We supply switchboard builders with rail-mounted devices. They ask us for a 4-pole DIN rail surge protector, for main boards in buildings with lightning rods; it protects three phases and neutral against earth.

1. Volume is 20,000 a year. Factory cost should stay under 60 euros.
2. We make moulded and stamped electrical fittings and assemble by hand with jigs. Tool money is short: most tools must later serve versions for one, two or three lines.
3. The supply is 230/400 V, 50 Hz. The unit must bear 280 V to earth without end.
4. Type 1+2 to IEC 61643-11: 25 kA (10/350 µs) per line, letting through no more than 1.5 kV.
5. Supply wires may pass through the unit to the load, at 63 A continuous. A 63 A fuse stands upstream; fault current is up to 25 kA.
6. Wires are up to 25 mm² rigid or 16 mm² flexible, held against a 135 N pull (IEC 60999).
7. A worn-out protector must take itself off the mains before it burns, leave the load powered, and show this in front without needing power.
8. It mounts on the 35 x 7.5 mm rail of EN 60715, in eight modules (144 mm). To DIN 43880, its nose passes a 46 mm panel opening, from 44 to 60 mm before the rail.
9. Height is at most 110 mm, also during removal; mass at most 1.5 kg.
10. One screwdriver releases it, with neighbouring devices in place. Whatever the blade pulls on must bear 100 N.
11. Protection is IP20, in boards at up to 40 °C.

# The design

## What one lightning stroke does

A 25 kA impulse of 10/350 µs carries 25 kA x 0.5 ms = 12.5 As. At a clamping voltage of about 0.8 kV, that is 10 kJ in each pole. This heat, more than the current, sets the size.

The other cases are 63 A through the line terminals, a 135 N pull on a wire, 100 N on the release, and the weight. At the 1.5 kg limit the unit weighs 15 N. Four hooks share that, so plastic hooks moulded into the housing do, and a metal foot is not needed.

## Fitting the energy into 36 mm

Eight modules give each line 36 mm. I use metal-oxide varistor discs of 49 x 36 mm, rated 320 V. Each weighs 36 g and carries 12 g of copper plates, together about 23.5 J/K.

| Choice | Alternative | Why it loses |
|---|---|---|
| Three discs per pole: 3.3 kJ each, 140 K | Two discs | 5 kJ each gives 213 K, or 253 °C in a 40 °C board |
| Varistors | Spark gap | It must quench the mains current that follows, and needs a trigger to reach 1.5 kV |
| Four equal housings | One 144 mm housing | Its tools serve four lines only |
| Fixed poles | Plug-in cartridges | The branches fill 31.1 of 31.3 mm, so a second pair of walls has no room; plug contacts add cost |
| Joint melting at 199 °C | Solder melting at 140 °C | A rated impulse reaches about 180 °C and would open it |
| Sliding barrier | Strip springing open alone | Beside the housing's wall this leaves a gap of under 3 mm |

Each branch is a carrier 10.3 mm thick, at 10.4 mm pitch. Its disc lies in a resin-filled pocket on one side of a 0.9 mm partition. The disconnector works in a dry bay on the other.

## Letting go of a dying disc

Ageing makes a disc leak and warm up. A boss on its line electrode passes through the partition and brings the heat to a 9 x 7 mm tin-zinc joint. A beryllium copper strip is soldered there.

Two springs push a slider against the strip's ramp, with an estimated 4.7 N. Once the solder melts, the slider lifts the foot and runs 11 mm. Its blade stops 2.8 mm beyond the joint, as a barrier in the arc's way. The same stroke brings a red flag behind the window, and about 2 N remains to hold it there. Only that branch leaves the mains; the load stays connected.

The strip's narrowest section is its 7.5 x 0.38 mm tab. A third of the impulse brings 156,250 / 9 = 17,400 A²s, which warms the tab by some 45 K.

## Clamping the wire and carrying 63 A

Each pole has two line terminals above and one earth terminal below. A flat copper bridge joins the upper pair. Its tongues are 8 x 2.28 mm, so 63 A gives 63 / 18.2 = 3.5 A/mm².

An M5 screw bears on the tongue and draws a steel cage forward, which squeezes the wire against the tongue's back. The force closes through metal, so creep of the plastic cannot loosen it. At 2.5 Nm it is about 2500 / (0.2 x 5) = 2500 N. The cage opens 9.4 mm; a rigid 25 mm² core is 6.9 mm across at most. The lower cages take a pin of the earth comb as well, which leaves 7.1 mm.

Screw wells and line entries are 7.2 mm wide. That admits the wire and keeps the test finger just over 1 mm from live metal.

## Four poles that behave as one

Couplers key neighbouring covers, spring clips hold the feet together, and four dowels on the comb's sleeve tie the fronts. The row needs no through-rivets.

Each base has a fixed upper hook and a sprung latch below. The latch's tab reaches below the comb sleeve, so that a slanted screwdriver finds its eye. It parks when drawn 3 mm, so one hand can release all four in turn.

## Pieces and processes

At 80,000 housings and 240,000 branches a year, moulds and progressive dies pay.

| Pieces | Material | Process and what it asks |
|---|---|---|
| Base, cover, coupler, comb sleeve | PA6 V0 | Injection moulding; 0.5° draft, slides for snaps and side openings |
| Carrier, slider | PA46-GF30 V0 | Injection moulding; parted at partition and sliding face |
| Window | PC V0 | Injection moulding, polished; heat-staked |
| Latch | Acetal | Injection moulding; slim spring arms |
| Bridge, collector, electrodes, comb | Copper ETP, tinned | Stamping; flat bars need no bends |
| Disconnect strip | Beryllium copper, tinned | Stamping; bend radius two thicknesses |
| Cage | Steel DC01, case-hardened, zinc plated | Stamping and folding, then tapping |
| Pole clip | Steel C45, hardened | Forming while soft |
| Latch and trip springs | Stainless steel 304 | Coiling |
| Barrier sheet | Aramid paper | Die cutting |
| Potting | Cast epoxy | Pouring into a level pocket |

Bought: ISO 7045 M5 x 16 screws, lightning-grade discs and solder preforms.

## Building it at the bench

1. Solder the electrodes to the disc, stick it into the carrier on its barrier sheet, pour and cure.
2. Lay in slider and springs, hold the slider back with a key, solder the strip's foot, let it cool and draw the key.
3. Solder three branches to both bars in a jig.
4. Add cages and screws, and lower the stack into the base.
5. Stake the windows and snap on the cover; twelve barbs hold it. Test the pole.
6. Key and clip four poles together, then fit the latches with their springs. Snap the sleeve on the comb, push both on and clamp the pins.

## Check against the brief

| Target | Verdict |
|---|---|
| 20,000 a year | Processes chosen for it; output to be tested |
| Under 60 euros | Not costed; equal poles, no cartridges and flat bars serve it |
| Tools for other versions | Met, except comb and sleeve, which change length |
| 280 V continuous | Met: discs rated 320 V |
| 25 kA per line | To be tested, with doubtful margin at 40 °C |
| 1.5 kV | To be tested, as is the Type 2 duty with 8/20 µs impulses |
| 63 A through | 3.5 A/mm² in the bridge; warming to be tested |
| 25 kA fault behind 63 A | To be tested; the fuse clears a full short |
| 25 mm² rigid, 16 mm² flexible | Met at the lines: 7.2 mm entries. Rigid 25 mm² earth wire not assured, as the mouth leaves just 6.9 mm beside the comb's pin, with no play for the thickest core; the mouth must be enlarged, then tested |
| 135 N pull | To be tested, as are the cages at full torque |
| Disconnection and display | To be tested |
| 35 mm rail | Met: 35.4 mm recess |
| 144 mm width | Met: 143.9 mm |
| 46 mm opening, 44 to 60 mm | Met: nose 45 mm high, 44 to 60 mm |
| 110 mm height | Met: 99.2 mm, 102.2 mm with latches drawn |
| 1.5 kg | Met: about 1.23 kg |
| One screwdriver, neighbours in place | Met: eyes reached from the front, under the sleeve |
| 100 N on the release | Met: at most 33 MPa in the web under the latch's eye, half of acetal's yield |
| IP20 | Met: the finger stops just over 1 mm short of live metal |

The trade-offs are mine:

- **Heat margin.** If the discs clamp at 0.9 kV, each takes 3.75 kJ and warms by 160 K. From 40 °C that is 200 °C, and the joint may open on a rated impulse. Warmth from the 63 A comes on top. This stays open: the clamping voltage at 8.3 kA and the warmth inside must be measured, and if they leave no margin, the plates need more copper or the joint a solder that melts higher.
- **Carrier.** PA6-GF30 softens not far above 199 °C, and a carrier that gives way first could jam the slider and let the disc burn. Both pieces are therefore of PA46-GF30 V0, which melts at 295 °C instead of 220 °C but costs more. The trip must still be proved with hot carriers.
- **Fuse.** A full impulse will blow the 63 A fuse and cut the load. The strips are not sized for a larger fuse. The buyer has yet to say whether the load may go dark then; if not, the protector must branch off ahead of that fuse, behind a larger one of its own, with strips to suit.
- **Discs.** Ordinary discs would not bear 8.3 kA of lightning current each. These are rated 8.5 kA, which leaves 2% for uneven sharing, so each pole's three must be closely matched in voltage, or stronger discs found.
- **Latch eye.** The spring's groove thins the web under it to 1.3 mm. If the web were 2.2 mm deep, 100 N would put at least 67 MPa on it, about acetal's yield. It is 4.4 mm deep, which costs 2.2 mm of height. Even with its ends taken as free, it bears 100 x 5.6 / 4 = 140 Nmm on 1.3 x 4.4² / 6 = 4.2 mm³, which is 33 MPa.
- **Service.** A tripped branch cannot be reset; the whole unit is exchanged with the supply off.

design.py (build123d, millimetres) builds the pieces and their assembly, and ends with product, the parts list, where each made piece names the folder of its shop programs. Its other words: bodies: what moves as one, the first standing still; joins: how the copies of a body hold; joints: a tree, each at 0 in the pose drawn; stops: copies that meet at the end of a range; couples: gears, screws, belts and cables; followers: pushed along until they touch; springs: their two ends; order: each copy with the way it comes from, and how far; show: about six seconds of the product at work; stands: false if it is held, hung or bolted down; mounted: what a wall, door or bench holds; limbs: a latch, tab or flap that bends as part of its piece; yearly: how many are made in a year; spec: the ratings, loads, sizes and flows of such a product; tools: tool points with their payload. Part 1 of 2:

FILE: design.py
"""Four-pole Type 1+2 surge protector for a DIN rail: three varistor branches a pole, each with a thermal disconnector."""
from math import ceil, copysign, pi, radians, tan

from build123d import *

# A pole's origin is the middle of its seat on the rail; its front is toward -y.

# Case
POLES, POLE_PITCH, WIDTH, HEIGHT, NOSE_H = 4, 36, 35.9, 90, 45
POLE_X = [(i - (POLES - 1) / 2) * POLE_PITCH for i in range(POLES)]
BACK, SHOULDER, NOSE, CROWN = 5, -44, -57.5, -60  # DIN 43880: the nose runs from 44 to 60 before the rail
NOSE_R = ((NOSE_H / 2) ** 2 + (NOSE - CROWN) ** 2) / (2 * (NOSE - CROWN))
BACK_R, CORNER_R, EDGE_R = 2, 1.2, 0.4
SEAM_END, SEAM_MID, SEAM_END_Z, SEAM_MID_Z = -27.5, -20, 27, 24.5
WALL, FRONT_WALL, FLOOR, RIB, DRAFT, PLAY, FIT = 2, 1.5, -2, 1.6, 0.5, 0.2, 0.1
ROOM_W, ROOM_H = 31.3, 85.4  # at the floor
LAND, INSIDE_R = 0.5, 0.5  # flat at the tip of barbs and wedges, inside corners
SKIRT, LAP = 1, 7  # the cover's skirt laps over the base's lip
LIP_X, LIP_Z = WIDTH / 2 - SKIRT - PLAY, HEIGHT / 2 - SKIRT - PLAY
SNAP_W, SNAP_L, SNAP_INSET, BARB = 2.4, 5.6, 3.3, 0.8
SNAPS = [(y - SNAP_INSET, s * z) for y, z in ((SEAM_END, 35.2), (SEAM_MID, 17.3)) for s in (1, -1)]
END_SNAPS = [(x, SEAM_END - SNAP_INSET) for x in (-7, 7)]  # they take the thrust of a screw that is backed out too far
FLUTES, FLUTE_FROM, FLUTE_W, FLUTE_DEEP = [(-46.5, 20.5), (-42.3, 42.5), (-38.1, 42.5)], 8.5, 1.2, 0.4
COUPLER_Y, COUPLER_OUT, COUPLER_IN, COUPLER_DEEP = -43.3, (15, 15.4), (12.6, 11.2), 1.1
SLACK = 0.3  # where the tolerances of several pieces add up
WINDOW_W, WINDOW_H, WINDOW_PITCH, WINDOW_Z = 5.5, 6, 11, -11
FLANGE_Y, FLANGE_W, FLANGE_H, FLANGE_T = -57.2, 8, 13.6, 1.1
STUD_D, STUD_HEAD_D, STUD_HEAD_H = 1.4, 2.6, 0.6  # heat stakes
STUDS = [(1, z) for z in (-4.6, 4.6)]  # off centre, so that a window fits one way up only
HOLD_DOWNS, HOLD_DOWN = [(-4.1, 26), (6.3, 26), (-7.5, -26), (3, -26)], (1.4, 7)

# Foot for the EN 60715 hat rail 35 x 7.5
RECESS, LIP_SLOT, REACH, HOOK_LAND, MOUTH_Z = 35.4, 1.2, 1.8, 0.7, 20.5
HOOK_LEAD, BACK_SLOPE = (0.5, 1), 4.5  # lead-in of the hook, and degrees by which the upper foot falls away for tilting it on
FOOT_CORE_Z, FOOT_CORE_H = 32, 21.6
LATCH_W, WING_W, WING_T, LATCH_Y, LATCH_HEAD, LATCH_TRAVEL = 8, 14, 2.6, 0.3, 4, 3
LATCH_END, EYE_Z, LATCH_EYE = -54.2, -48, (5.6, 3.6)  # the tab reaches below the comb's sleeve; its eye takes a slanted blade, over a web 4.4 deep
ARM_W, ARM_L, ARM_BARB, ARM_TIP = 1.6, 13, 1.1, 2.5
DETENT_Z, DETENT_ANGLE, NIB_X, NIB_ROOM = -42.5, 55, 7.4, (2.5, 4.5)  # they park the drawn latch
GUIDE_TOP = -MOUTH_Z - LATCH_TRAVEL
SPRING_D, SPRING_WIRE = 3.2, 0.4
POST_Z, POST, LATCH_SPRING_L = -35.5, (2.6, 3), 14
LATCH_SPRING_Y = LATCH_Y + SPRING_D / 2
CLIP_W, CLIP_T, CLIP_R = 12, 0.3, 0.45
BEAD, BEAD_R, BEAD_Y = 0.25, 0.8, -1
CLIP_JAW = [(2.7, -3.3), (1.7, -2.1), (6.5, CLIP_T / 2)]  # drawn free: its waist is 0.2 inside the wall it grips
CLIP_LINE = [*CLIP_JAW, *[(-x, y) for x, y in reversed(CLIP_JAW)]]
CLIP_SEATS = [Location((0, BACK - (FOOT_CORE_Z - MOUTH_Z) * tan(radians(BACK_SLOPE)), FOOT_CORE_Z), (BACK_SLOPE, 0, 0)),
              Location((0, BACK, -FOOT_CORE_Z))]

# Lift terminals for 25 mm2 (IEC 60999) with ISO 7045 M5 x 16 screws
TERMINAL_X, TERMINAL_Z, ACCESS_D, ACCESS_DEEP = 9, 36, 9, 0.7
TERMINALS = [(-TERMINAL_X, TERMINAL_Z), (TERMINAL_X, TERMINAL_Z), (-TERMINAL_X, -TERMINAL_Z)]
THROAT_D = 7.2  # screw wells and line entries: the IEC 60529 finger enters 2.3, and a rigid 25 mm2 core is 6.9 across at most
EARTH_MOUTH_W = 7.8
SCREW_D, SCREW_PITCH, SCREW_L, HEAD_D, HEAD_RIM, HEAD_H = 5, 0.8, 16, 9.5, 1.7, 3.7
BAR_Y, BAR_T, BAR_R, SPINE_Z, SPINE_H, TONGUE_W, TONGUE_TIP = -19, 2.28, 1, 26, 8.2, 8, 14.5
BAR_BACK, HEAD_Y = BAR_Y + BAR_T, BAR_Y - SCREW_L
WELL_D, WELL_STEP = 11.4, HEAD_Y - 3
CAGE_W, CAGE_DEEP, CAGE_L, CAGE_T, CAGE_R = 8.6, 12.2, 11, 2.28, 1.15
LEAF_GAP, LEAF_TIP = 0.05, -3.4  # the inner leaf bears under the outer one's root; together they give 4.6 of thread
OPENING, SHUT = 9.4, 0.55  # room for the comb's pin and a wire
GUARD_W, GUARD_L, GUARD_POCKET = 6, 3.9, 1  # the cage's tail, which shuts the entry behind it
GUARD_ROOT = CAGE_L / 2 - CAGE_T - CAGE_R - LAND
CAGE_X, LEAF_Y = (CAGE_W + CAGE_T) / 2, -CAGE_DEEP - CAGE_T / 2
CAGE_LINE = [(LEAF_TIP, LEAF_Y), (CAGE_X, LEAF_Y), (CAGE_X, CAGE_T / 2), (-CAGE_X, CAGE_T / 2),
             (-CAGE_X, LEAF_Y - CAGE_T - LEAF_GAP), (CAGE_X, LEAF_Y - CAGE_T - LEAF_GAP)]
GUARD_LINE = [(CAGE_T / 2, 0), (CAGE_T / 2, (CAGE_L - CAGE_T) / 2), (CAGE_T + GUARD_L, (CAGE_L - CAGE_T) / 2)]

# Varistor branch: the disc lies in a pocket on the -x side of the partition, the disconnector in a bay on the +x side
BRANCHES, BRANCH_PITCH = 3, 10.4
POCKET, PARTITION, BAY, CARRIER_H, CARRIER_FRONT, CARRIER_WALL = 6.6, 0.9, 2.8, 40, -54.3, 1
TOE_Y = -56.3  # toes under the cover
CARRIER_L, BAY_Z = FLOOR - CARRIER_FRONT, CARRIER_H / 2 - CARRIER_WALL
DISC, DISC_T, DISC_Y = (49, 36), 3.7, (FLOOR + CARRIER_FRONT) / 2  # 3.6 of ceramic and two coats of solder
PLATE, PLATE_R, PLATE_T, PLATE_BEND_R, VENT_D, SHEET_T = (45, 32), 5, 0.46, 0.5, 3, 0.15
JOINT_Y, JOINT_Z, JOINT, JOINT_R, SOLDER_T = -26, -7, (9, 7), 1, 0.2
PLATE_Y = DISC_Y - JOINT_Y
VENTS = [(PLATE_Y + y, z) for y in (-15, 15) for z in (-8, 8)]
BOSS_H = SHEET_T + PARTITION - SOLDER_T
RESIN_X, SILL_X, TAIL_X = -5.55, -5.95, -6.35  # the resin's level, the pocket's lowest rim and the earth tail over it
STRIP_W, STRIP_T, STRIP_R, RAMP, RISE, KNEE_Z = 10, 0.38, 0.8, 40, 1.2, -3.1
TAB_FROM, TAB_TO, TAB_L, JOGGLE_Z, JOGGLE = 22, 29.5, 5.5, -17, 60
FOOT_X, EARTH_X = PARTITION + STRIP_T / 2, -SHEET_T - DISC_T - 1.5 * PLATE_T
STRIP_LINE = [(FOOT_X + RISE, TAB_TO), (FOOT_X + RISE, KNEE_Z + RISE / tan(radians(RAMP))),
              (FOOT_X, KNEE_Z), (FOOT_X, JOINT_Z - JOINT[1] / 2)]
TAIL_LINE = [(EARTH_X, 0), (EARTH_X, JOGGLE_Z), (TAIL_X, JOGGLE_Z + (TAIL_X - EARTH_X) / tan(radians(JOGGLE))), (TAIL_X, -TAB_TO)]
STROKE, BLADE_T, BLADE_TOP, SHOE_TOP, FIN = 11, 0.8, 13, 14, 1
BLADE_X, SLIDER_H, SHOE_END = PARTITION + FIT, BAY - SLACK, STROKE - BAY_Z
BLADE_TIP = KNEE_Z + STRIP_T / 2 * tan(radians(RAMP / 2)) + (FIT + LAND) / tan(radians(RAMP))
RAIL_Y, RAIL_H, SHOE_W, RUNNER_Y, RUNNER_W = JOINT_Y + 9, 1.4, 3.4, JOINT_Y - 9, 1.4
FLAG, FLAG_Y, FLAG_Z = 7.4, CARRIER_FRONT - SLACK, WINDOW_Z + STROKE
CARRIER_X = (PARTITION + BAY - POCKET) / 2  # the carrier's middle
TRIP_SPRING_D, TRIP_SPRING_WIRE, SEAT_Z, ROD_D, ROD_L = 2.5, 0.3, -2, 1.6, 19.5
TRIP_SPRING_X, TRIP_SPRING_Y = PARTITION + BAY / 2, [JOINT_Y + y for y in (-13.5, 13.5)]  # their thrust runs through the joint
CHANNEL = TRIP_SPRING_D + 2 * PLAY + FIN
BACKLASH = 0.6  # room behind the armed slider, so that it never holds the foot off its solder
ARMING_KEY = (4, 2)  # a key of the soldering jig, which holds the slider back

# Earth comb, 16 mm2 in each pin, and its sleeve
COMB_T, COMB_W, COMB_L, PIN_W, PIN_L = 2.28, 10.5, 124, 7.1, 13
COMB_GAP = COMB_T + 0.04  # the pin's edges seat in the cage's corners
PEG_D, PEG_H, PEGS = 3, 0.6, [(x, COMB_W / 2) for x in (-POLE_PITCH, POLE_PITCH)]  # they catch in the sleeve
SLEEVE_H, SLEEVE_GAP, SLEEVE_FRONT, SLEEVE_BACK, SLEEVE_WALL = 4.6, 0.4, -40, -27.5, 1.5
DOWEL_D, DOWEL_Y = 3, -37.8  # the sleeve's dowels tie the four covers together
AXIS_Z = -LATCH_END  # height of the rail's middle
COMB_X, COMB_Y, COMB_Z = -8, SLEEVE_FRONT + SLEEVE_WALL, AXIS_Z - HEIGHT / 2 - SLEEVE_GAP - SLEEVE_H / 2
PIN_X = [x - TERMINAL_X - COMB_X for x in POLE_X]
PIN_Y = BAR_BACK + COMB_T / 2 - COMB_Y
PIN_LINE = [(0, 0), (PIN_Y, 0), (PIN_Y, 1.5 * COMB_T + PIN_L)]

ABOVE, BELOW = (Align.CENTER, Align.MIN), (Align.CENTER, Align.MAX)


def at_x(x):
    """Sketch plane (y, z) that extrudes to the right."""
    return Plane.YZ.offset(x)


def at_y(y):
    """Sketch plane (x, z) that extrudes to the front."""
    return Plane.XZ.offset(-y)


def span(u0, u1, v0, v1, mode=Mode.ADD):
    """A rectangle between limits, in the open sketch."""
    with Locations(((u0 + u1) / 2, (v0 + v1) / 2)):
        Rectangle(abs(u1 - u0), abs(v1 - v0), mode=mode)


def profile(plane, *corners):
    with BuildSketch(plane) as face:
        with BuildLine():
            Polyline(*corners, close=True)
        make_face()
    return face.sketch


def bent(plane, line, thickness, radius):
    """The section of a bent strip about its middle line."""
    with BuildSketch(plane) as section:
        with BuildLine():
            FilletPolyline(*line, radius=radius + thickness / 2)
        trace(line_width=thickness)
    return section.sketch


def tab_line(x, thickness, way):
    """A solder tab that turns off a strip's rear edge and lies on a bar."""
    y = BAR_Y - JOINT_Y - thickness / 2
    return [(x, 0), (x, y), (x + way * TAB_L, y)]


def behind_seam(lap=0):
    """Side view of all that lies behind the stepped seam, moved forward by lap."""
    half = [(SEAM_MID - lap, SEAM_MID_Z - lap / 3), (SEAM_END - lap, SEAM_END_Z - lap / 3),
            (SEAM_END - lap, HEIGHT), (HEIGHT, HEIGHT)]
    return profile(Plane.YZ, *half, *[(y, -z) for y, z in reversed(half)])


def under_crown(depth):
    """Side view of the cylinder that lies depth under the nose's face."""
    with BuildSketch(Plane.YZ) as disc:
        with Locations((CROWN + NOSE_R, 0)):
            Circle(NOSE_R - depth)
    return disc.sketch


def end_cores():
    """The wire entries and the grooves for the latch's wings."""
    with BuildPart() as cores:
        with BuildSketch(Plane.XY.offset(ROOM_H / 2)):
            with Locations(*[(x, BAR_BACK + THROAT_D / 2) for x, z in TERMINALS if z > 0]):
                Circle(THROAT_D / 2)
        extrude(amount=2 * WALL, taper=-2 * DRAFT)
        with BuildSketch(Plane((-TERMINAL_X, BAR_BACK + OPENING / 2 - PLAY, -ROOM_H / 2), (1, 0, 0), (0, 0, -1))):
            RectangleRounded(EARTH_MOUTH_W, OPENING, INSIDE_R)
        extrude(amount=2 * WALL, taper=-10)
        with BuildSketch(Plane.XY.offset(GUIDE_TOP + FIT)):
            for s in (1, -1):
                span(s * (LATCH_W / 2 - LAND), s * (WING_W + SLACK) / 2, 0, LATCH_Y + WING_T + PLAY)
        extrude(amount=LATCH_END - GUIDE_TOP, taper=-DRAFT)
    return cores.part


def latch_channel():
    """The latch's bed; it widens at its end round the two nibs on which the latch parks."""
    bottom, (wide, high) = -HEIGHT / 2, NIB_ROOM
    with BuildPart() as channel:
        with BuildSketch(at_y(LATCH_Y - FIT)):
            with BuildLine():
                Polyline((0, 0), (0, LATCH_END), (NIB_X, LATCH_END), (NIB_X, bottom + LAND), (NIB_X + wide, bottom + WALL),
                         (NIB_X + wide, bottom + high), (LATCH_W / 2 + PLAY, bottom + high), (LATCH_W / 2 + PLAY, GUIDE_TOP),
                         (WING_W / 2 + PLAY, GUIDE_TOP), (WING_W / 2 + PLAY, 0), close=True)
            make_face()
            mirror(about=Plane.YZ)
        extrude(amount=BACK, dir=(0, 1, 0), taper=-DRAFT)
    return channel.part


def base_outline():
    """Side view of the base, before the rail's recess is cut."""
    top, rim = HEIGHT / 2, SEAM_END - LAP
    with BuildSketch(Plane.YZ) as side:
        with BuildLine():
            Polyline((rim, -top), (BACK, -top), (BACK, MOUTH_Z), (BACK - (top - MOUTH_Z) * tan(radians(BACK_SLOPE)), top), (rim, top), close=True)
        make_face()
        fillet([v for v in side.vertices() if v.X > 0 and abs(v.Y) > LIP_Z], BACK_R)
    return side.sketch


def barb(lip, y):
    """Section of a barb for the cover, as (distance from the middle, y)."""
    catch = y + SNAP_W / 2 - PLAY
    return [(lip, catch), (lip + BARB, catch), (lip + BARB, catch - LAND), (lip, y - SNAP_W / 2)]


def make_base():
    cores, channel = end_cores(), latch_channel()
    rim, seat, cage_half = SEAM_END - LAP, RECESS / 2, CAGE_W / 2 + CAGE_T
    with BuildPart() as base:
        extrude(base_outline(), WIDTH / 2, both=True)
        extrude(behind_seam(), WIDTH, both=True, mode=Mode.INTERSECT)
        # Lip and room
        with BuildSketch(at_y(FLOOR)):
            Rectangle(2 * LIP_X, 2 * LIP_Z)
        extrude(amount=FLOOR - rim)
        extrude(behind_seam(LAP), WIDTH, both=True, mode=Mode.INTERSECT)
        with BuildSketch(at_y(FLOOR)):
            RectangleRounded(ROOM_W, ROOM_H, INSIDE_R)
        extrude(amount=-rim, taper=-DRAFT, mode=Mode.SUBTRACT)
        # Barbs for the cover
        for s in (1, -1):
            for y, z in SNAPS:
                extrude(profile(Plane.XY.offset(z), *[(s * u, v) for u, v in barb(LIP_X, y)]), SNAP_L / 2 - PLAY, both=True)
            for x, y in END_SNAPS:
                extrude(profile(at_x(x), *[(v, s * u) for u, v in barb(LIP_Z, y)]), SNAP_L / 2 - PLAY, both=True)
        # Ledges under the bars
        inner, outer = SPINE_Z - SPINE_H / 2 + FIT / 2, SPINE_Z + SPINE_H / 2 - FIT / 2
        with BuildSketch(at_y(FLOOR)):
            with Locations((0, TERMINAL_Z - CAGE_L / 2 - FIT)):
                Rectangle(WIDTH - WALL * 1.5, RIB, align=BELOW)
            span(-RIB / 2, RIB / 2, inner - LAND, outer)
            mirror(about=Plane.XZ)
        extrude(amount=FLOOR - BAR_BACK, dir=(0, -1, 0), taper=DRAFT)
        # Cross walls lead the carriers in; each bar lies snug between one of them and the middle wall, which take the wire's pull
        foot, lean = CARRIER_H / 2 + SLACK, (FLOOR - BAR_Y) * tan(radians(DRAFT))
        wall = [(FLOOR, foot), (BAR_BACK, foot + lean), (BAR_Y - FIN, inner - 2 * LAND), (BAR_Y - FIN, inner - SLACK), (BAR_Y, inner - lean), (FLOOR, inner)]
        for s in (1, -1):
            extrude(profile(Plane.YZ, *[(y, s * z) for y, z in wall]), LIP_X - PLAY, both=True)
        # A finned middle wall, the side walls and ribs beside the funnels guide the cages and stop them turning
        with BuildSketch(at_y(FLOOR)):
            fin, end = TERMINAL_X - cage_half - PLAY, TERMINAL_Z + CAGE_L / 2 + PLAY
            span(0, RIB / 2, outer, LIP_Z - PLAY)
            span(0, fin, outer, outer + RIB)
            span(0, fin, end - 2 * RIB, end - RIB)
            span(TERMINAL_X + CAGE_W / 2 + PLAY, LIP_X - PLAY, end, LIP_Z - PLAY)
            mirror(about=Plane.YZ)
            mirror(about=Plane.XZ)
        extrude(amount=FLOOR - rim - LAND, dir=(0, -1, 0), taper=DRAFT)
        for s in (1, -1):
            lead_in = profile(Plane.XY, (s * RIB / 2, rim), (s * fin, rim), (s * fin, rim + 2 * WALL))
            extrude(lead_in, end, both=True, mode=Mode.SUBTRACT)
        # Stops under the open cages, and pockets for their guards
        with BuildSketch(at_y(FLOOR)):
            for x, z in TERMINALS:
                span(x - RIB / 2, x + RIB / 2, copysign(outer - LAND, z), z + copysign(GUARD_ROOT, z))
        extrude(amount=FLOOR - (BAR_BACK + OPENING + CAGE_T), taper=DRAFT)
        with BuildSketch(at_y(FLOOR)):
            with Locations(*[(x, z + copysign(CAGE_L - CAGE_T, z) / 2) for x, z in TERMINALS]):
                RectangleRounded(GUARD_W + 2 * LAND, CAGE_T + 2 * LAND, INSIDE_R)
        extrude(amount=-GUARD_POCKET, mode=Mode.SUBTRACT)
        add(cores, mode=Mode.SUBTRACT)
        # Rail recess with the fixed hook
        recess = profile(Plane.YZ, (0, seat), (0, -seat), (LIP_SLOT, -seat), (BACK, -MOUTH_Z), (BACK + 1, -MOUTH_Z),
                         (BACK + 1, MOUTH_Z), (BACK, MOUTH_Z), (LIP_SLOT + HOOK_LEAD[0] + HOOK_LAND, seat - REACH),
                         (LIP_SLOT + HOOK_LEAD[0], seat - REACH), (LIP_SLOT, seat - REACH + HOOK_LEAD[1]), (LIP_SLOT, seat))
        half = extrude(recess, POLE_PITCH / 2, taper=-DRAFT, mode=Mode.SUBTRACT)
        mirror(half, Plane.YZ, mode=Mode.SUBTRACT)
        # Channel for the latch, and cores in the feet
        add(channel, mode=Mode.SUBTRACT)
        with BuildSketch(at_y(BACK)) as feet:
            for x, z in ((RIB / 2, FOOT_CORE_Z), (WING_W / 2 + WALL, -FOOT_CORE_Z)):
                for s in (1, -1):
                    span(s * x, s * (WIDTH / 2 - WALL), z - FOOT_CORE_H / 2, z + FOOT_CORE_H / 2)
            fillet(feet.vertices(), 2 * INSIDE_R)
        extrude(amount=BACK, taper=2 * DRAFT, mode=Mode.SUBTRACT)
        # Beads behind which the pole clips catch
        with Locations(*CLIP_SEATS), Locations(*[(s * (WIDTH / 2 - WALL + BEAD_R - BEAD), BEAD_Y) for s in (1, -1)]):
            Cylinder(BEAD_R, CLIP_W)
        # Post for the latch's spring
        with BuildSketch(at_y(LATCH_Y + SPRING_D - LAND)):
            with Locations((0, POST_Z)):
                Rectangle(*POST, align=BELOW)
        extrude(amount=SPRING_D)
    return base.part


def stake_head():
    """The countersunk hole in a window's flange, which the melted stud fills."""
    hole = STUD_D / 2 + FIT
    with BuildPart() as head:
        revolve(profile(Plane.XY, (0, 0), (hole, 0), (hole, FLANGE_T - STUD_HEAD_H), (STUD_HEAD_D / 2, FLANGE_T), (0, FLANGE_T)), Axis.Y)
    return head.part


def make_cover(staked=True):
    head = stake_head()
    top, nose, slope = HEIGHT / 2, NOSE_H / 2, tan(radians(DRAFT))
    outline = [(SEAM_MID, top + (SEAM_MID - SEAM_END) * slope), (SHOULDER, top - (SEAM_END - SHOULDER) * slope),
               (SHOULDER, nose), (NOSE, nose - (SHOULDER - NOSE) * slope)]
    with BuildPart() as cover:
        with BuildSketch(Plane.YZ) as side:
            with BuildLine():
                steps = Polyline(*[(y, -z) for y, z in reversed(outline)], *outline)
                ThreePointArc(steps @ 1, (CROWN, 0), steps @ 0)
            make_face()
            fillet([v for v in side.vertices() if v.X < SEAM_END and abs(abs(v.Y) - nose) > 0.01], CORNER_R)
        extrude(amount=WIDTH / 2, both=True)
        fillet([e for e in cover.edges() if abs(e.center().X) > LIP_X and e.center().Y < SEAM_END], EDGE_R)
        # Rooms under the shoulders and in the nose, and the rebate for the lip
        with BuildPart(mode=Mode.SUBTRACT):
            with BuildSketch(at_y(SEAM_MID)):
                Rectangle(WIDTH - 2 * WALL, NOSE_H - 2 * WALL + PLAY)
            extrude(amount=SEAM_MID - CROWN, taper=DRAFT)
            extrude(under_crown(FRONT_WALL), WIDTH, both=True, mode=Mode.INTERSECT)
            with BuildSketch(at_y(SEAM_MID)):
                RectangleRounded(WIDTH - 2 * WALL, HEIGHT - 2 * WALL, 2 * INSIDE_R)
            extrude(amount=SEAM_MID - SHOULDER - FRONT_WALL, taper=DRAFT)
        with BuildPart(mode=Mode.SUBTRACT):
            with BuildSketch(at_y(SEAM_MID)):
                Rectangle(WIDTH - 2 * SKIRT, HEIGHT - 2 * SKIRT)
            extrude(amount=SEAM_MID - SHOULDER, taper=DRAFT)
            extrude(behind_seam(LAP + PLAY), WIDTH, both=True, mode=Mode.INTERSECT)
        extrude(behind_seam(), WIDTH, both=True, mode=Mode.SUBTRACT)
        # Screw wells: the throat keeps fingers out and the head captive
        with BuildSketch(at_y(HEAD_Y)):
            with Locations(*TERMINALS):
                Circle(WELL_D / 2)
        extrude(amount=HEAD_Y - SHOULDER - 1, taper=-DRAFT)
        with BuildSketch(at_y(HEAD_Y)):
            with Locations(*TERMINALS):
                Circle(HEAD_D / 2 + FIT)
        extrude(amount=HEAD_Y - WELL_STEP, mode=Mode.SUBTRACT)
        with BuildSketch(at_y(SHOULDER)):
            with Locations(*TERMINALS):
                Circle(THROAT_D / 2)
        extrude(amount=SHOULDER - WELL_STEP, taper=DRAFT, mode=Mode.SUBTRACT)
        # Counterbores; the fourth position is blanked
        with BuildSketch(at_y(SHOULDER)):
            with GridLocations(2 * TERMINAL_X, 2 * TERMINAL_Z, 2, 2):
                Circle(ACCESS_D / 2)
        extrude(amount=-ACCESS_DEEP, mode=Mode.SUBTRACT)
        # Ribs that hold the bars on their ledges
        with BuildSketch(at_y(SHOULDER + FRONT_WALL)):
            with Locations(*HOLD_DOWNS):
                Rectangle(*HOLD_DOWN)
        extrude(amount=SHOULDER + FRONT_WALL - BAR_Y + FIT, taper=DRAFT)
        # Status windows, with a flat seat and two studs behind each
        with BuildSketch(at_y(FLANGE_Y)):
            span(-LIP_X, LIP_X, WINDOW_Z - FLANGE_H / 2 + 1, WINDOW_Z + FLANGE_H / 2)
        extrude(amount=FRONT_WALL - PLAY)
        with BuildSketch(at_y(FLANGE_Y)):
            with Locations((0, WINDOW_Z)):
                Rectangle(ROOM_W - LAND, FLANGE_H + LAND)
        extrude(amount=-FLANGE_T, mode=Mode.SUBTRACT)
        studs = [(i * WINDOW_PITCH + x, FLANGE_Y, WINDOW_Z + z) for i in (-1, 0, 1) for x, z in STUDS]
        with Locations(*studs):
            if staked:
                add(head)
            else:
                Cylinder(STUD_D / 2, head.volume / (pi * STUD_D ** 2 / 4), rotation=(-90, 0, 0), align=(Align.CENTER, *ABOVE))
        with BuildSketch(at_y(CARRIER_FRONT)):
            with Locations((0, WINDOW_Z)), GridLocations(WINDOW_PITCH, 0, BRANCHES, 1):
                Rectangle(WINDOW_W, WINDOW_H)
        extrude(amount=CARRIER_FRONT - CROWN, mode=Mode.SUBTRACT)
        # Snap windows in both ends, and a hole below for the sleeve's dowel
        for s in (1, -1):
            with BuildSketch(Plane.XY.offset(s * HEIGHT / 2)):
                with Locations(*END_SNAPS):
                    Rectangle(SNAP_L, SNAP_W)
            extrude(amount=-s * (SKIRT + PLAY), mode=Mode.SUBTRACT)
        with BuildSketch(Plane.XY.offset(-HEIGHT / 2)):
            with Locations((-TERMINAL_X, DOWEL_Y)):
                Circle((DOWEL_D + SLACK) / 2)
        extrude(amount=WALL + LAND, mode=Mode.SUBTRACT)
        # Both sides: snap windows, flutes and the groove for the coupler
        for s in (1, -1):
            with BuildSketch(at_x(s * WIDTH / 2)):
                with Locations(*SNAPS):
                    Rectangle(SNAP_W, SNAP_L)
            extrude(amount=-s * (SKIRT + PLAY), mode=Mode.SUBTRACT)
            with BuildSketch(at_x(s * WIDTH / 2)):
                for y, z in FLUTES:
                    span(y - FLUTE_W / 2, y + FLUTE_W / 2, FLUTE_FROM, z)
            extrude(amount=-s * FLUTE_DEEP, mode=Mode.SUBTRACT)
            with BuildSketch(at_x(s * WIDTH / 2)):
                with Locations((COUPLER_Y, 0)):
                    Rectangle(*COUPLER_OUT)
                    Rectangle(*COUPLER_IN, mode=Mode.SUBTRACT)
            extrude(amount=-s * COUPLER_DEEP, mode=Mode.SUBTRACT)
    return cover.part


def make_window():
    head = stake_head()
    with BuildPart() as window:
        with BuildSketch(Plane.XZ):
            Rectangle(FLANGE_W, FLANGE_H)
        extrude(amount=-FLANGE_T)
        with BuildSketch(Plane.XZ):
            Rectangle(WINDOW_W - PLAY, WINDOW_H - PLAY)
        extrude(amount=FLANGE_Y - CROWN)
        extrude(Pos(0, -FLANGE_Y, -WINDOW_Z) * under_crown(PLAY), WIDTH, both=True, mode=Mode.INTERSECT)
        with Locations(*[(x, 0, z) for x, z in STUDS]):
            add(head, mode=Mode.SUBTRACT)
    return window.part


def make_coupler():
    """A key that lies in the side grooves of two neighbouring covers and keeps them in line."""
    with BuildPart() as coupler:
        with BuildSketch(Plane.YZ):
            Rectangle(*[size - PLAY for size in COUPLER_OUT])
            Rectangle(*[size + SLACK for size in COUPLER_IN], mode=Mode.SUBTRACT)
        extrude(amount=COUPLER_DEEP - FIT / 2, both=True)
    return coupler.part


def make_pole_clip():
    """Springs over the foot walls of two neighbouring bases and holds them together."""
    with BuildPart() as clip:
        extrude(bent(Plane.XY, CLIP_LINE, CLIP_T, CLIP_R), CLIP_W / 2, both=True)
    return clip.part


def make_latch():
    seat, bottom, edge = -RECESS / 2, -HEIGHT / 2, WING_W / 2
    with BuildPart() as latch:
        # Head: the rail's lip runs up its ramp; it is low, so that a small tilt brings the fixed hook behind the rail
        extrude(profile(Plane.YZ, (LATCH_Y, -MOUTH_Z), (BACK, -MOUTH_Z), (LATCH_HEAD, seat - REACH), (LATCH_HEAD, seat + FIT),
                        (LIP_SLOT + LAND, seat + REACH), (LIP_SLOT, seat + REACH), (LIP_SLOT, seat), (LATCH_Y, seat)), edge, both=True)
        with BuildSketch(at_y(BACK)):
            span(-LATCH_W / 2, LATCH_W / 2, LATCH_END, -MOUTH_Z)
        extrude(amount=BACK - LATCH_Y)
        # Wings, ending in arms: their barbs catch under the base at rest, their detents when the latch is drawn
        with BuildSketch(at_y(LATCH_Y + WING_T)):
            with BuildLine():
                Polyline((0, -MOUTH_Z), (0, bottom + ARM_L), (edge - ARM_W, bottom + ARM_L), (edge - ARM_W, bottom - ARM_TIP),
                         (edge, bottom - ARM_TIP), (edge + ARM_BARB, bottom - LAND), (edge + ARM_BARB, bottom),
                         (edge, bottom), (edge, DETENT_Z - ARM_BARB), (edge + ARM_BARB, DETENT_Z),
                         (edge, DETENT_Z + ARM_BARB / tan(radians(DETENT_ANGLE))), (edge, -MOUTH_Z), close=True)
            make_face()
            mirror(about=Plane.YZ)
        extrude(amount=WING_T, dir=(0, -1, 0))
        # Groove for spring and post, and the eye for a screwdriver
        with BuildSketch(at_y(LATCH_Y + SPRING_D + PLAY)):
            span(-SPRING_D / 2 - PLAY, SPRING_D / 2 + PLAY, LATCH_END - 1, POST_Z + LATCH_SPRING_L)
        extrude(amount=BACK, taper=-DRAFT, mode=Mode.SUBTRACT)
        with BuildSketch(at_y(BACK)):
            with Locations((0, EYE_Z)):
                Rectangle(*LATCH_EYE)
        extrude(amount=BACK, taper=-DRAFT, mode=Mode.SUBTRACT)
    return latch.part


def make_spring(outer, wire, length):
    with BuildPart() as spring:
        with BuildSketch():
            Circle(outer / 2)
            Circle(outer / 2 - wire, mode=Mode.SUBTRACT)
        extrude(amount=length)
    return spring.part


def make_latch_spring():
    return make_spring(SPRING_D, SPRING_WIRE, LATCH_SPRING_L)


def make_trip_spring():
    return make_spring(TRIP_SPRING_D, TRIP_SPRING_WIRE, BAY_Z - SEAT_Z)


def make_screw():
    with BuildPart() as screw:
        with BuildSketch(Plane.XZ):
            with BuildLine():
                Polyline((0, HEAD_H), (0, -SCREW_L), (SCREW_D / 2 - 0.6, -SCREW_L), (SCREW_D / 2, 0.6 - SCREW_L),
                         (SCREW_D / 2, 0), (HEAD_D / 2, 0), (HEAD_D / 2, HEAD_RIM))
                TangentArc((0, HEAD_H), (HEAD_D / 2, HEAD_RIM), tangent=(1, 0))
            make_face()
        revolve(axis=Axis.Z)
        # Cross recess no. 2
        for plane in (Plane.XZ, Plane.YZ):
            extrude(profile(plane, (-2.7, HEAD_H), (-0.8, 0.9), (0.8, 0.9), (2.7, HEAD_H)), 0.5, both=True, mode=Mode.SUBTRACT)
    return screw.part


def make_cage():
    with BuildPart() as cage:
        extrude(bent(Plane.XY, CAGE_LINE, CAGE_T, CAGE_R), CAGE_L / 2, both=True)
        # Wire guard, folded back from the rear wall between two reliefs
        with BuildSketch(Plane.YZ):
            span(-CAGE_R - LAND, CAGE_T, GUARD_ROOT, CAGE_L)
        extrude(amount=CAGE_W, both=True, mode=Mode.SUBTRACT)
        extrude(bent(Plane.YZ, GUARD_LINE, CAGE_T, CAGE_R), GUARD_W / 2, both=True)
        with BuildSketch(at_y(-CAGE_DEEP / 2)):
            Circle(SCREW_D / 2)
        extrude(amount=SCREW_L, mode=Mode.SUBTRACT)
    return cage.part


def bar_outline(tongues, way):
    """A flat spine across the three branches, with a tongue into each cage."""
    end, edge, half = ROOM_W / 2, SPINE_H / 2, TONGUE_W / 2
    teeth = [corner for x in tongues for corner in ((x + half, edge), (x + half, TONGUE_TIP), (x - half, TONGUE_TIP), (x - half, edge))]
    return [(x, way * z) for x, z in [(-end, edge), (-end, -edge), (end, -edge), (end, edge), *teeth]]


def flat_bar(outline):
    with BuildPart() as bar:
        with BuildSketch(Plane.XZ):
            with BuildLine():
                FilletPolyline(*outline, radius=BAR_R, close=True)
            make_face()
        extrude(amount=BAR_T, dir=(0, 1, 0))
    return bar.part


def make_line_bridge():
    return flat_bar(bar_outline((TERMINAL_X, -TERMINAL_X), 1))


def make_earth_collector():
    return flat_bar(bar_outline((-TERMINAL_X,), -1))


def disc_pocket(depth, mode):
    with BuildSketch(Plane.YZ) as floor:
        with Locations((DISC_Y, 0)):
            RectangleRounded(CARRIER_L - 2 * CARRIER_WALL, 2 * BAY_Z, 1)
    extrude(floor.sketch, -depth, taper=-DRAFT, mode=mode)


def boss_opening(y):
    """The hole through partition and barrier sheet for the electrode's boss."""
    with BuildSketch(Plane.YZ) as opening:
        with Locations((y, JOINT_Z)):
            RectangleRounded(*[size + 2 * (BOSS_H + PLAY) for size in JOINT], JOINT_R + BOSS_H)
    return opening.sketch


def make_carrier():
    with BuildPart() as carrier:
        with BuildSketch(at_x(PARTITION)):
            span(CARRIER_FRONT, FLOOR, -CARRIER_H / 2, CARRIER_H / 2)
            for s in (1, -1):
                span(TOE_Y, CARRIER_FRONT, s * BAY_Z, s * CARRIER_H / 2)
        extrude(amount=POCKET + PARTITION, both=True, taper=DRAFT)
        split(bisect_by=at_x(PARTITION + BAY), keep=Keep.BOTTOM)
        disc_pocket(POCKET, Mode.SUBTRACT)
        # Bay of the disconnector, open in front for the flag's arm; two pairs of fins make the springs' channels
        with BuildSketch(at_x(PARTITION)):
            span(CARRIER_FRONT + CARRIER_WALL, FLOOR - CARRIER_WALL, -BAY_Z, BAY_Z)
            span(CROWN, DISC_Y, WINDOW_Z - FLAG / 2 - LAND, SEAT_Z + BACKLASH)
            with Locations(*[(y, 0) for y in TRIP_SPRING_Y]), GridLocations(CHANNEL, 0, 2, 1):
                span(-FIN / 2, FIN / 2, SEAT_Z + BACKLASH, BAY_Z, Mode.SUBTRACT)
        extrude(amount=BAY, taper=-DRAFT, mode=Mode.SUBTRACT)
        # The slider's rail, with a gap in which the arming key holds the slider back until the solder has set
        with BuildSketch(at_x(PARTITION)):
            with Locations((RAIL_Y, 0)):
                Rectangle(FIN, CARRIER_H - CARRIER_WALL)
            with Locations((RAIL_Y, SHOE_END + BACKLASH / 2)):
                Rectangle(*ARMING_KEY, align=BELOW, mode=Mode.SUBTRACT)
        extrude(amount=RAIL_H)
        extrude(boss_opening(JOINT_Y), PARTITION, mode=Mode.SUBTRACT)
        # Notches: above for the strip, below for the earth tail and for the neighbour's
        for x, z in ((PARTITION + RISE, CARRIER_H / 2), (SILL_X, -CARRIER_H / 2), (PARTITION + BAY - SLACK, -CARRIER_H / 2)):
            with BuildSketch(at_x(x)):
                with Locations((JOINT_Y, z)):
                    Rectangle(STRIP_W + 2 * PLAY, 3 * CARRIER_WALL)
            extrude(amount=copysign(BAY, x), mode=Mode.SUBTRACT)
    return carrier.part


def make_barrier_sheet():
    """Adhesive on both faces: it seals the pocket round the boss, and keeps the disc's heat off the partition."""
    with BuildPart() as sheet:
        with BuildSketch(Plane.YZ):
            with Locations((PLATE_Y, 0)):
                RectangleRounded(*PLATE, PLATE_R)
        extrude(amount=SHEET_T)
        extrude(boss_opening(0), SHEET_T, mode=Mode.SUBTRACT)
    return sheet.part


def make_varistor():
    with BuildPart() as disc:
        with BuildSketch(Plane.YZ):
            RectangleRounded(*DISC, 2)
        extrude(amount=-DISC_T)
    return disc.part


def electrode_plate(x):
    """The plate on a disc's silver, with vents for the flux; y = 0 is the line of the strip."""
    with BuildSketch(at_x(x)) as plate:
        with Locations((PLATE_Y, 0)):
            RectangleRounded(*PLATE, PLATE_R)
        with Locations(*VENTS):
            Circle(VENT_D / 2, mode=Mode.SUBTRACT)
    return plate.sketch


def make_line_electrode():
    with BuildPart() as electrode:
        extrude(electrode_plate(-PLATE_T), PLATE_T)
        # Embossed boss that takes the disc's heat to the fusible joint
        for x, mode in ((0, Mode.ADD), (-PLATE_T, Mode.SUBTRACT)):
            with BuildSketch(at_x(x)):
                with Locations((0, JOINT_Z)):
                    RectangleRounded(*[size + 2 * BOSS_H for size in JOINT], JOINT_R + BOSS_H)
            extrude(amount=BOSS_H, taper=45, mode=mode)
    return electrode.part


def make_earth_electrode():
    with BuildPart() as electrode:
        extrude(electrode_plate(EARTH_X - PLATE_T / 2), PLATE_T)
        extrude(bent(Plane.XZ, TAIL_LINE, PLATE_T, PLATE_BEND_R), STRIP_W / 2, both=True)
        extrude(bent(Plane.XY.offset(-TAB_TO), tab_line(TAIL_X, PLATE_T, 1), PLATE_T, PLATE_BEND_R), TAB_TO - TAB_FROM, dir=(0, 0, 1))
    return electrode.part


def make_potting():
    disc, electrode = make_varistor(), make_earth_electrode()
    with BuildPart() as potting:
        disc_pocket(-RESIN_X, Mode.ADD)
        with BuildSketch(Plane.YZ):
            with Locations((DISC_Y, 0)):
                RectangleRounded(*PLATE, PLATE_R)
        extrude(amount=-SHEET_T - PLATE_T, mode=Mode.SUBTRACT)
        add([Pos(-SHEET_T - PLATE_T, DISC_Y) * disc, Pos(0, JOINT_Y) * electrode], mode=Mode.SUBTRACT)
    return potting.part


def make_fusible_solder():
    with BuildPart() as solder:
        with BuildSketch(Plane.YZ):
            RectangleRounded(*JOINT, JOINT_R)
        extrude(amount=SOLDER_T)
    return solder.part


def make_disconnect_strip():
    with BuildPart() as strip:
        extrude(bent(Plane.XZ, STRIP_LINE, STRIP_T, STRIP_R), STRIP_W / 2, both=True)
        extrude(bent(Plane.XY.offset(TAB_FROM), tab_line(FOOT_X + RISE, STRIP_T, -1), STRIP_T, STRIP_R), TAB_TO - TAB_FROM, dir=(0, 0, 1))
    return strip.part


def make_slider():
    wedge = (BLADE_T - LAND) / tan(radians(RAMP / 2))
    with BuildPart() as slider:
        # Blade: its wedge bears on the strip's ramp
        extrude(profile(at_y(RAIL_Y), (BLADE_X, BLADE_TOP), (BLADE_X, BLADE_TIP), (BLADE_X + LAND, BLADE_TIP),
                        (BLADE_X + BLADE_T, BLADE_TIP + wedge), (BLADE_X + BLADE_T, BLADE_TOP)), RAIL_Y - RUNNER_Y, dir=(0, -1, 0))
        # Shoe, runner, and two arms with the springs' guide rods
        with BuildSketch(at_x(BLADE_X)):
            span(RAIL_Y - SHOE_W / 2, RAIL_Y + SHOE_W / 2, SHOE_END, SHOE_TOP)
            span(RUNNER_Y - RUNNER_W / 2, RUNNER_Y + RUNNER_W / 2, SHOE_END, SHOE_TOP)
            span(FLAG_Y - FIN / 2, RUNNER_Y, SEAT_Z - RIB, SEAT_Z)
            span(RAIL_Y, TRIP_SPRING_Y[1] + CHANNEL / 2, SEAT_Z - RIB, SEAT_Z)
        extrude(amount=SLIDER_H, taper=DRAFT)
        with BuildSketch(Plane.XY.offset(SEAT_Z + ROD_L)):
            with Locations(*[(TRIP_SPRING_X, y) for y in TRIP_SPRING_Y]):
                Circle(ROD_D / 2)
        extrude(amount=-ROD_L - RIB / 2)
        with BuildSketch(at_x(BLADE_X)):
            with Locations((RAIL_Y, 0)):
                Rectangle(FIN + SLACK, CARRIER_H)
        extrude(amount=RAIL_H + SLACK, mode=Mode.SUBTRACT)
        # Flag
        with BuildSketch(at_x(BLADE_X)) as flag:
            span(FLAG_Y - FIN, FLAG_Y, FLAG_Z - FLAG / 2, FLAG_Z + FLAG / 2)
        extrude(amount=SLIDER_H, taper=DRAFT)
        extrude(flag.sketch, CARRIER_X - FLAG / 2 - BLADE_X, taper=DRAFT)
    return slider.part


def make_earth_comb():
    with BuildPart() as comb:
        with BuildSketch():
            Rectangle(COMB_L, COMB_W, align=ABOVE)
        extrude(amount=COMB_T / 2, both=True)
        for x in PIN_X:
            extrude(bent(at_x(x), PIN_LINE, COMB_T, COMB_T), PIN_W / 2, both=True)
        # Half-sheared pegs
        for z, mode in ((COMB_T / 2, Mode.ADD), (-COMB_T / 2, Mode.SUBTRACT)):
            with BuildSketch(Plane.XY.offset(z)):
                with Locations(*PEGS):
                    Circle(PEG_D / 2)
            extrude(amount=PEG_H, mode=mode)
    return comb.part


def make_comb_sleeve():
    with BuildPart() as sleeve:
        with BuildSketch(at_y(SLEEVE_BACK - COMB_Y)):
            Rectangle(COMB_L + 2 * SLEEVE_WALL, SLEEVE_H)
        extrude(amount=SLEEVE_BACK - SLEEVE_FRONT, taper=DRAFT)
        # Slot with a lead-in, and holes in the hidden wall for the comb's pegs
        with BuildSketch(at_y(0)):
            Rectangle(COMB_L + LAND, COMB_T + PLAY)
        extrude(amount=SLEEVE_FRONT - SLEEVE_BACK, taper=-DRAFT, mode=Mode.SUBTRACT)
        mouth = sleeve.faces().sort_by(Axis.Y)[-1].inner_wires()[0]
        chamfer(mouth.edges().sort_by(Axis.Z)[-1], LAND)
        with BuildSketch():
            with Locations(*PEGS):
                Circle(PEG_D / 2 + PLAY)
        extrude(amount=SLEEVE_H, mode=Mode.SUBTRACT)
        # A dowel into each cover
        with BuildSketch(Plane.XY.offset(SLEEVE_H / 2 - PLAY)):
            with Locations(*[(x, DOWEL_Y - COMB_Y) for x in PIN_X]):
                Circle(DOWEL_D / 2)
        extrude(amount=PLAY + SLEEVE_GAP + WALL)
        chamfer(sleeve.edges().group_by(Axis.Z)[-1], SLACK)
    return sleeve.part

# Places in the product
BRANCH_X = [x + (i - 1) * BRANCH_PITCH - CARRIER_X for x in POLE_X for i in range(BRANCHES)]
WINDOW_X = [x + (i - 1) * WINDOW_PITCH for x in POLE_X for i in range(BRANCHES)]
CLAMPS = [(p + x, AXIS_Z + z, OPENING if z > 0 else COMB_GAP) for p in POLE_X for x, z in TERMINALS]  # x, z, gap

if __name__ == "__main__":
    base, cover, window, coupler = make_base(), make_cover(), make_window(), make_coupler()
    latch, latch_spring, screw, cage = make_latch(), make_latch_spring(), make_screw(), make_cage()
    bridge, collector, comb, sleeve = make_line_bridge(), make_earth_collector(), make_earth_comb(), make_comb_sleeve()
    carrier, varistor, potting, solder = make_carrier(), make_varistor(), make_potting(), make_fusible_solder()
    line_electrode, earth_electrode, sheet = make_line_electrode(), make_earth_electrode(), make_barrier_sheet()
    strip, slider, trip_spring, clip = make_disconnect_strip(), make_slider(), make_trip_spring(), make_pole_clip()
    assembly = Compound(children=[
        *[Location((x, 0, AXIS_Z)) * base for x in POLE_X],  # Base
        *[Location((x, 0, AXIS_Z)) * cover for x in POLE_X],  # Cover
        *[Location((x, FLANGE_Y, AXIS_Z + WINDOW_Z)) * window for x in WINDOW_X],  # Window
        *[Location((x + POLE_PITCH / 2, COUPLER_Y, AXIS_Z)) * coupler for x in POLE_X[:-1]],  # Coupler
        *[Location((x + POLE_PITCH / 2, 0, AXIS_Z)) * seat * clip for x in POLE_X[:-1] for seat in CLIP_SEATS],  # Pole clip
        *[Location((x, 0, AXIS_Z)) * latch for x in POLE_X],  # Latch
        *[Location((x, LATCH_SPRING_Y, AXIS_Z + POST_Z)) * latch_spring for x in POLE_X],  # Latch spring
        *[Location((x, BAR_Y, AXIS_Z + SPINE_Z)) * bridge for x in POLE_X],  # Line bridge
        *[Location((x, BAR_Y, AXIS_Z - SPINE_Z)) * collector for x in POLE_X],  # Earth collector
        *[Location((x, BAR_BACK + gap, z), (0, 0 if z > AXIS_Z else 180, 0)) * cage for x, z, gap in CLAMPS],  # Cage
        *[Location((x, HEAD_Y, z), (90, 0, 0)) * screw for x, z, gap in CLAMPS],  # Screw
        *[Location((x, 0, AXIS_Z)) * carrier for x in BRANCH_X],  # Carrier
        *[Location((x - SHEET_T, JOINT_Y, AXIS_Z)) * sheet for x in BRANCH_X],  # Barrier sheet
        *[Location((x - SHEET_T - PLATE_T, DISC_Y, AXIS_Z)) * varistor for x in BRANCH_X],  # Varistor
        *[Location((x - SHEET_T, JOINT_Y, AXIS_Z)) * line_electrode for x in BRANCH_X],  # Line electrode
        *[Location((x, JOINT_Y, AXIS_Z)) * earth_electrode for x in BRANCH_X],  # Earth electrode
        *[Location((x, 0, AXIS_Z)) * potting for x in BRANCH_X],  # Potting
        *[Location((x + PARTITION - SOLDER_T, JOINT_Y, AXIS_Z + JOINT_Z)) * solder for x in BRANCH_X],  # Fusible solder
        *[Location((x, JOINT_Y, AXIS_Z)) * strip for x in BRANCH_X],  # Disconnect strip
        *[Location((x, 0, AXIS_Z)) * slider for x in BRANCH_X],  # Slider
        *[Location((x + TRIP_SPRING_X, y, AXIS_Z + SEAT_Z)) * trip_spring for x in BRANCH_X for y in TRIP_SPRING_Y],  # Trip spring
        Location((COMB_X, COMB_Y, COMB_Z)) * comb,  # Earth comb-1
        Location((COMB_X, COMB_Y, COMB_Z)) * sleeve,  # Comb sleeve-1
    ])


def made(name, material, finish, **more):
    return {name: {"folder": name.lower().replace(" ", "_"), "material": material, "finish": finish, **more}}


def put(way, travel, *copies):
    return {"put": list(copies), "from": way, "travel": travel}


LEFT, RIGHT, FRONT, REAR, UP, DOWN = [-1, 0, 0], [1, 0, 0], [0, -1, 0], [0, 1, 0], [0, 0, 1], [0, 0, -1]
bodies = {"frame": []}
joins, joints, stops, couples, springs, followers, limbs, order = [], [], [], [], [], [], [], []

# Terminals: the screw turns in place and draws its cage forward. The lower ones stand shut on the comb's pins.
for n, (x, z, gap) in enumerate(CLAMPS, 1):
    travel = [gap - OPENING, gap - SHUT if z > AXIS_Z else 0]
    bodies |= {f"screw {n}": [f"Screw-{n}"], f"cage {n}": [f"Cage-{n}"]}
    joints += [{"name": f"tighten {n}", "type": "hinge", "on": "frame", "moves": f"screw {n}", "at": [x, HEAD_Y, z], "axis": REAR,
                "range": [mm * 360 / SCREW_PITCH for mm in travel]},
               {"name": f"clamp {n}", "type": "slide", "on": "frame", "moves": f"cage {n}", "at": [x, BAR_BACK, z], "axis": FRONT, "range": travel}]
    couples.append({"follows": f"clamp {n}", "drive": f"tighten {n}", "ratio": SCREW_PITCH / 360, "between": [f"Cage-{n}", f"Screw-{n}"]})
    stops.append({"joint": f"clamp {n}", "at": travel[0], "between": [f"Cage-{n}", f"Base-{ceil(n / len(TERMINALS))}"]})

# Branches: when the fusible solder melts, the spring drives the slider under the strip and the flag into the window
for n, x in enumerate(BRANCH_X, 1):
    pole = ceil(n / BRANCHES)
    bodies |= {f"slider {n}": [f"Slider-{n}"], f"strip {n}": [f"Disconnect strip-{n}"]}
    path = [f"Line bridge-{pole}", f"Disconnect strip-{n}", f"Fusible solder-{n}", f"Line electrode-{n}",
            f"Varistor-{n}", f"Earth electrode-{n}", f"Earth collector-{pole}"]
    joins += [[a, b, "solder"] for a, b in zip(path, path[1:])]  # the fusible joint parts on tripping
    joins += [[f"Potting-{n}", f"{piece}-{n}", "glue"] for piece in ("Carrier", "Varistor")]
    joins += [[f"Barrier sheet-{n}", f"{piece}-{n}", "glue"] for piece in ("Carrier", "Line electrode")]
    # The slider runs once and cannot be reset
    joints.append({"name": f"trip {n}", "type": "slide", "on": "frame", "moves": f"slider {n}", "at": [x + BLADE_X, RAIL_Y, AXIS_Z],
                   "axis": DOWN, "range": [0, STROKE], "holds_by": [f"Disconnect strip-{n}", f"Slider-{n}"]})
    stops.append({"joint": f"trip {n}", "at": STROKE, "between": [f"Slider-{n}", f"Carrier-{n}"]})
    # The strip is a leaf: its tab stays on the bridge, and it bends along its length once its foot has melted free
    joints.append({"name": f"lift {n}", "type": "hinge", "on": "frame", "moves": f"strip {n}", "flexes": f"Disconnect strip-{n}",
                   "at": [x + FOOT_X + RISE, JOINT_Y, AXIS_Z + CARRIER_H / 2], "axis": FRONT, "range": [0, 3]})
    followers.append({"joint": f"lift {n}", "between": [f"Disconnect strip-{n}", f"Slider-{n}"], "toward": -1})
    pair = [f"Trip spring-{2 * n - 1}", f"Trip spring-{2 * n}"]
    springs += [{"copy": copy, "from": [f"slider {n}", [x + TRIP_SPRING_X, y, AXIS_Z + SEAT_Z]],
                 "to": ["frame", [x + TRIP_SPRING_X, y, AXIS_Z + BAY_Z]]} for copy, y in zip(pair, TRIP_SPRING_Y)]
    order += [{"group": f"disc {n}", "steps": [{"put": [f"Line electrode-{n}"]}, put(LEFT, 10, f"Varistor-{n}"), put(LEFT, 10, f"Earth electrode-{n}")]},
              {"group": f"trigger {n}", "steps": [{"put": [f"Slider-{n}"]}, put(UP, 25, *pair)]},
              {"group": f"branch {n}", "steps": [
                  {"put": [f"Carrier-{n}"]}, put(LEFT, 15, f"Barrier sheet-{n}"), put(LEFT, 15, f"@disc {n}"),
                  {"put": [f"Potting-{n}"], "in_place": "poured"},
                  put(RIGHT, 15, f"@trigger {n}"), put(RIGHT, 15, f"Fusible solder-{n}"), put(RIGHT, 15, f"Disconnect strip-{n}")]}]

# Poles: branches and bars are soldered in a jig, before they go into the base
for p in range(1, POLES + 1):
    a, b, c = three = range(3 * p - 2, 3 * p + 1)
    joins += [[f"Cover-{p}", f"Base-{p}", "snap"], *[[f"Cover-{p}", f"Window-{n}", "stake"] for n in three]]
    order += [{"group": f"stack {p}", "steps": [
                  {"put": [f"Line bridge-{p}"]}, *[put(FRONT, 40, f"@branch {n}") for n in three], put(REAR, 30, f"Earth collector-{p}"),
                  put(UP, 20, f"Cage-{a}", f"Cage-{b}"), put(DOWN, 20, f"Cage-{c}"), put(FRONT, 25, *[f"Screw-{n}" for n in three])]},
              {"group": f"front {p}", "steps": [{"put": [f"Cover-{p}"]}, put(REAR, 45, *[f"Window-{n}" for n in three])]},
              {"group": f"pole {p}", "steps": [{"put": [f"Base-{p}"]}, put(FRONT, 45, f"@stack {p}"), put(FRONT, 45, f"@front {p}")]}]

# Row: a coupler keys each pole to the next; two clips hold them together behind, and the sleeve's dowels in front
order.append({"put": ["@pole 1"]})
for p in range(1, POLES):
    pair = [f"Pole clip-{2 * p - 1}", f"Pole clip-{2 * p}"]
    joins += [[copy, f"Base-{q}", "snap"] for copy in pair for q in (p, p + 1)]
    order += [put(RIGHT, 10, f"Coupler-{p}"), put(RIGHT, 10, f"@pole {p + 1}"), put(REAR, 10, *pair)]
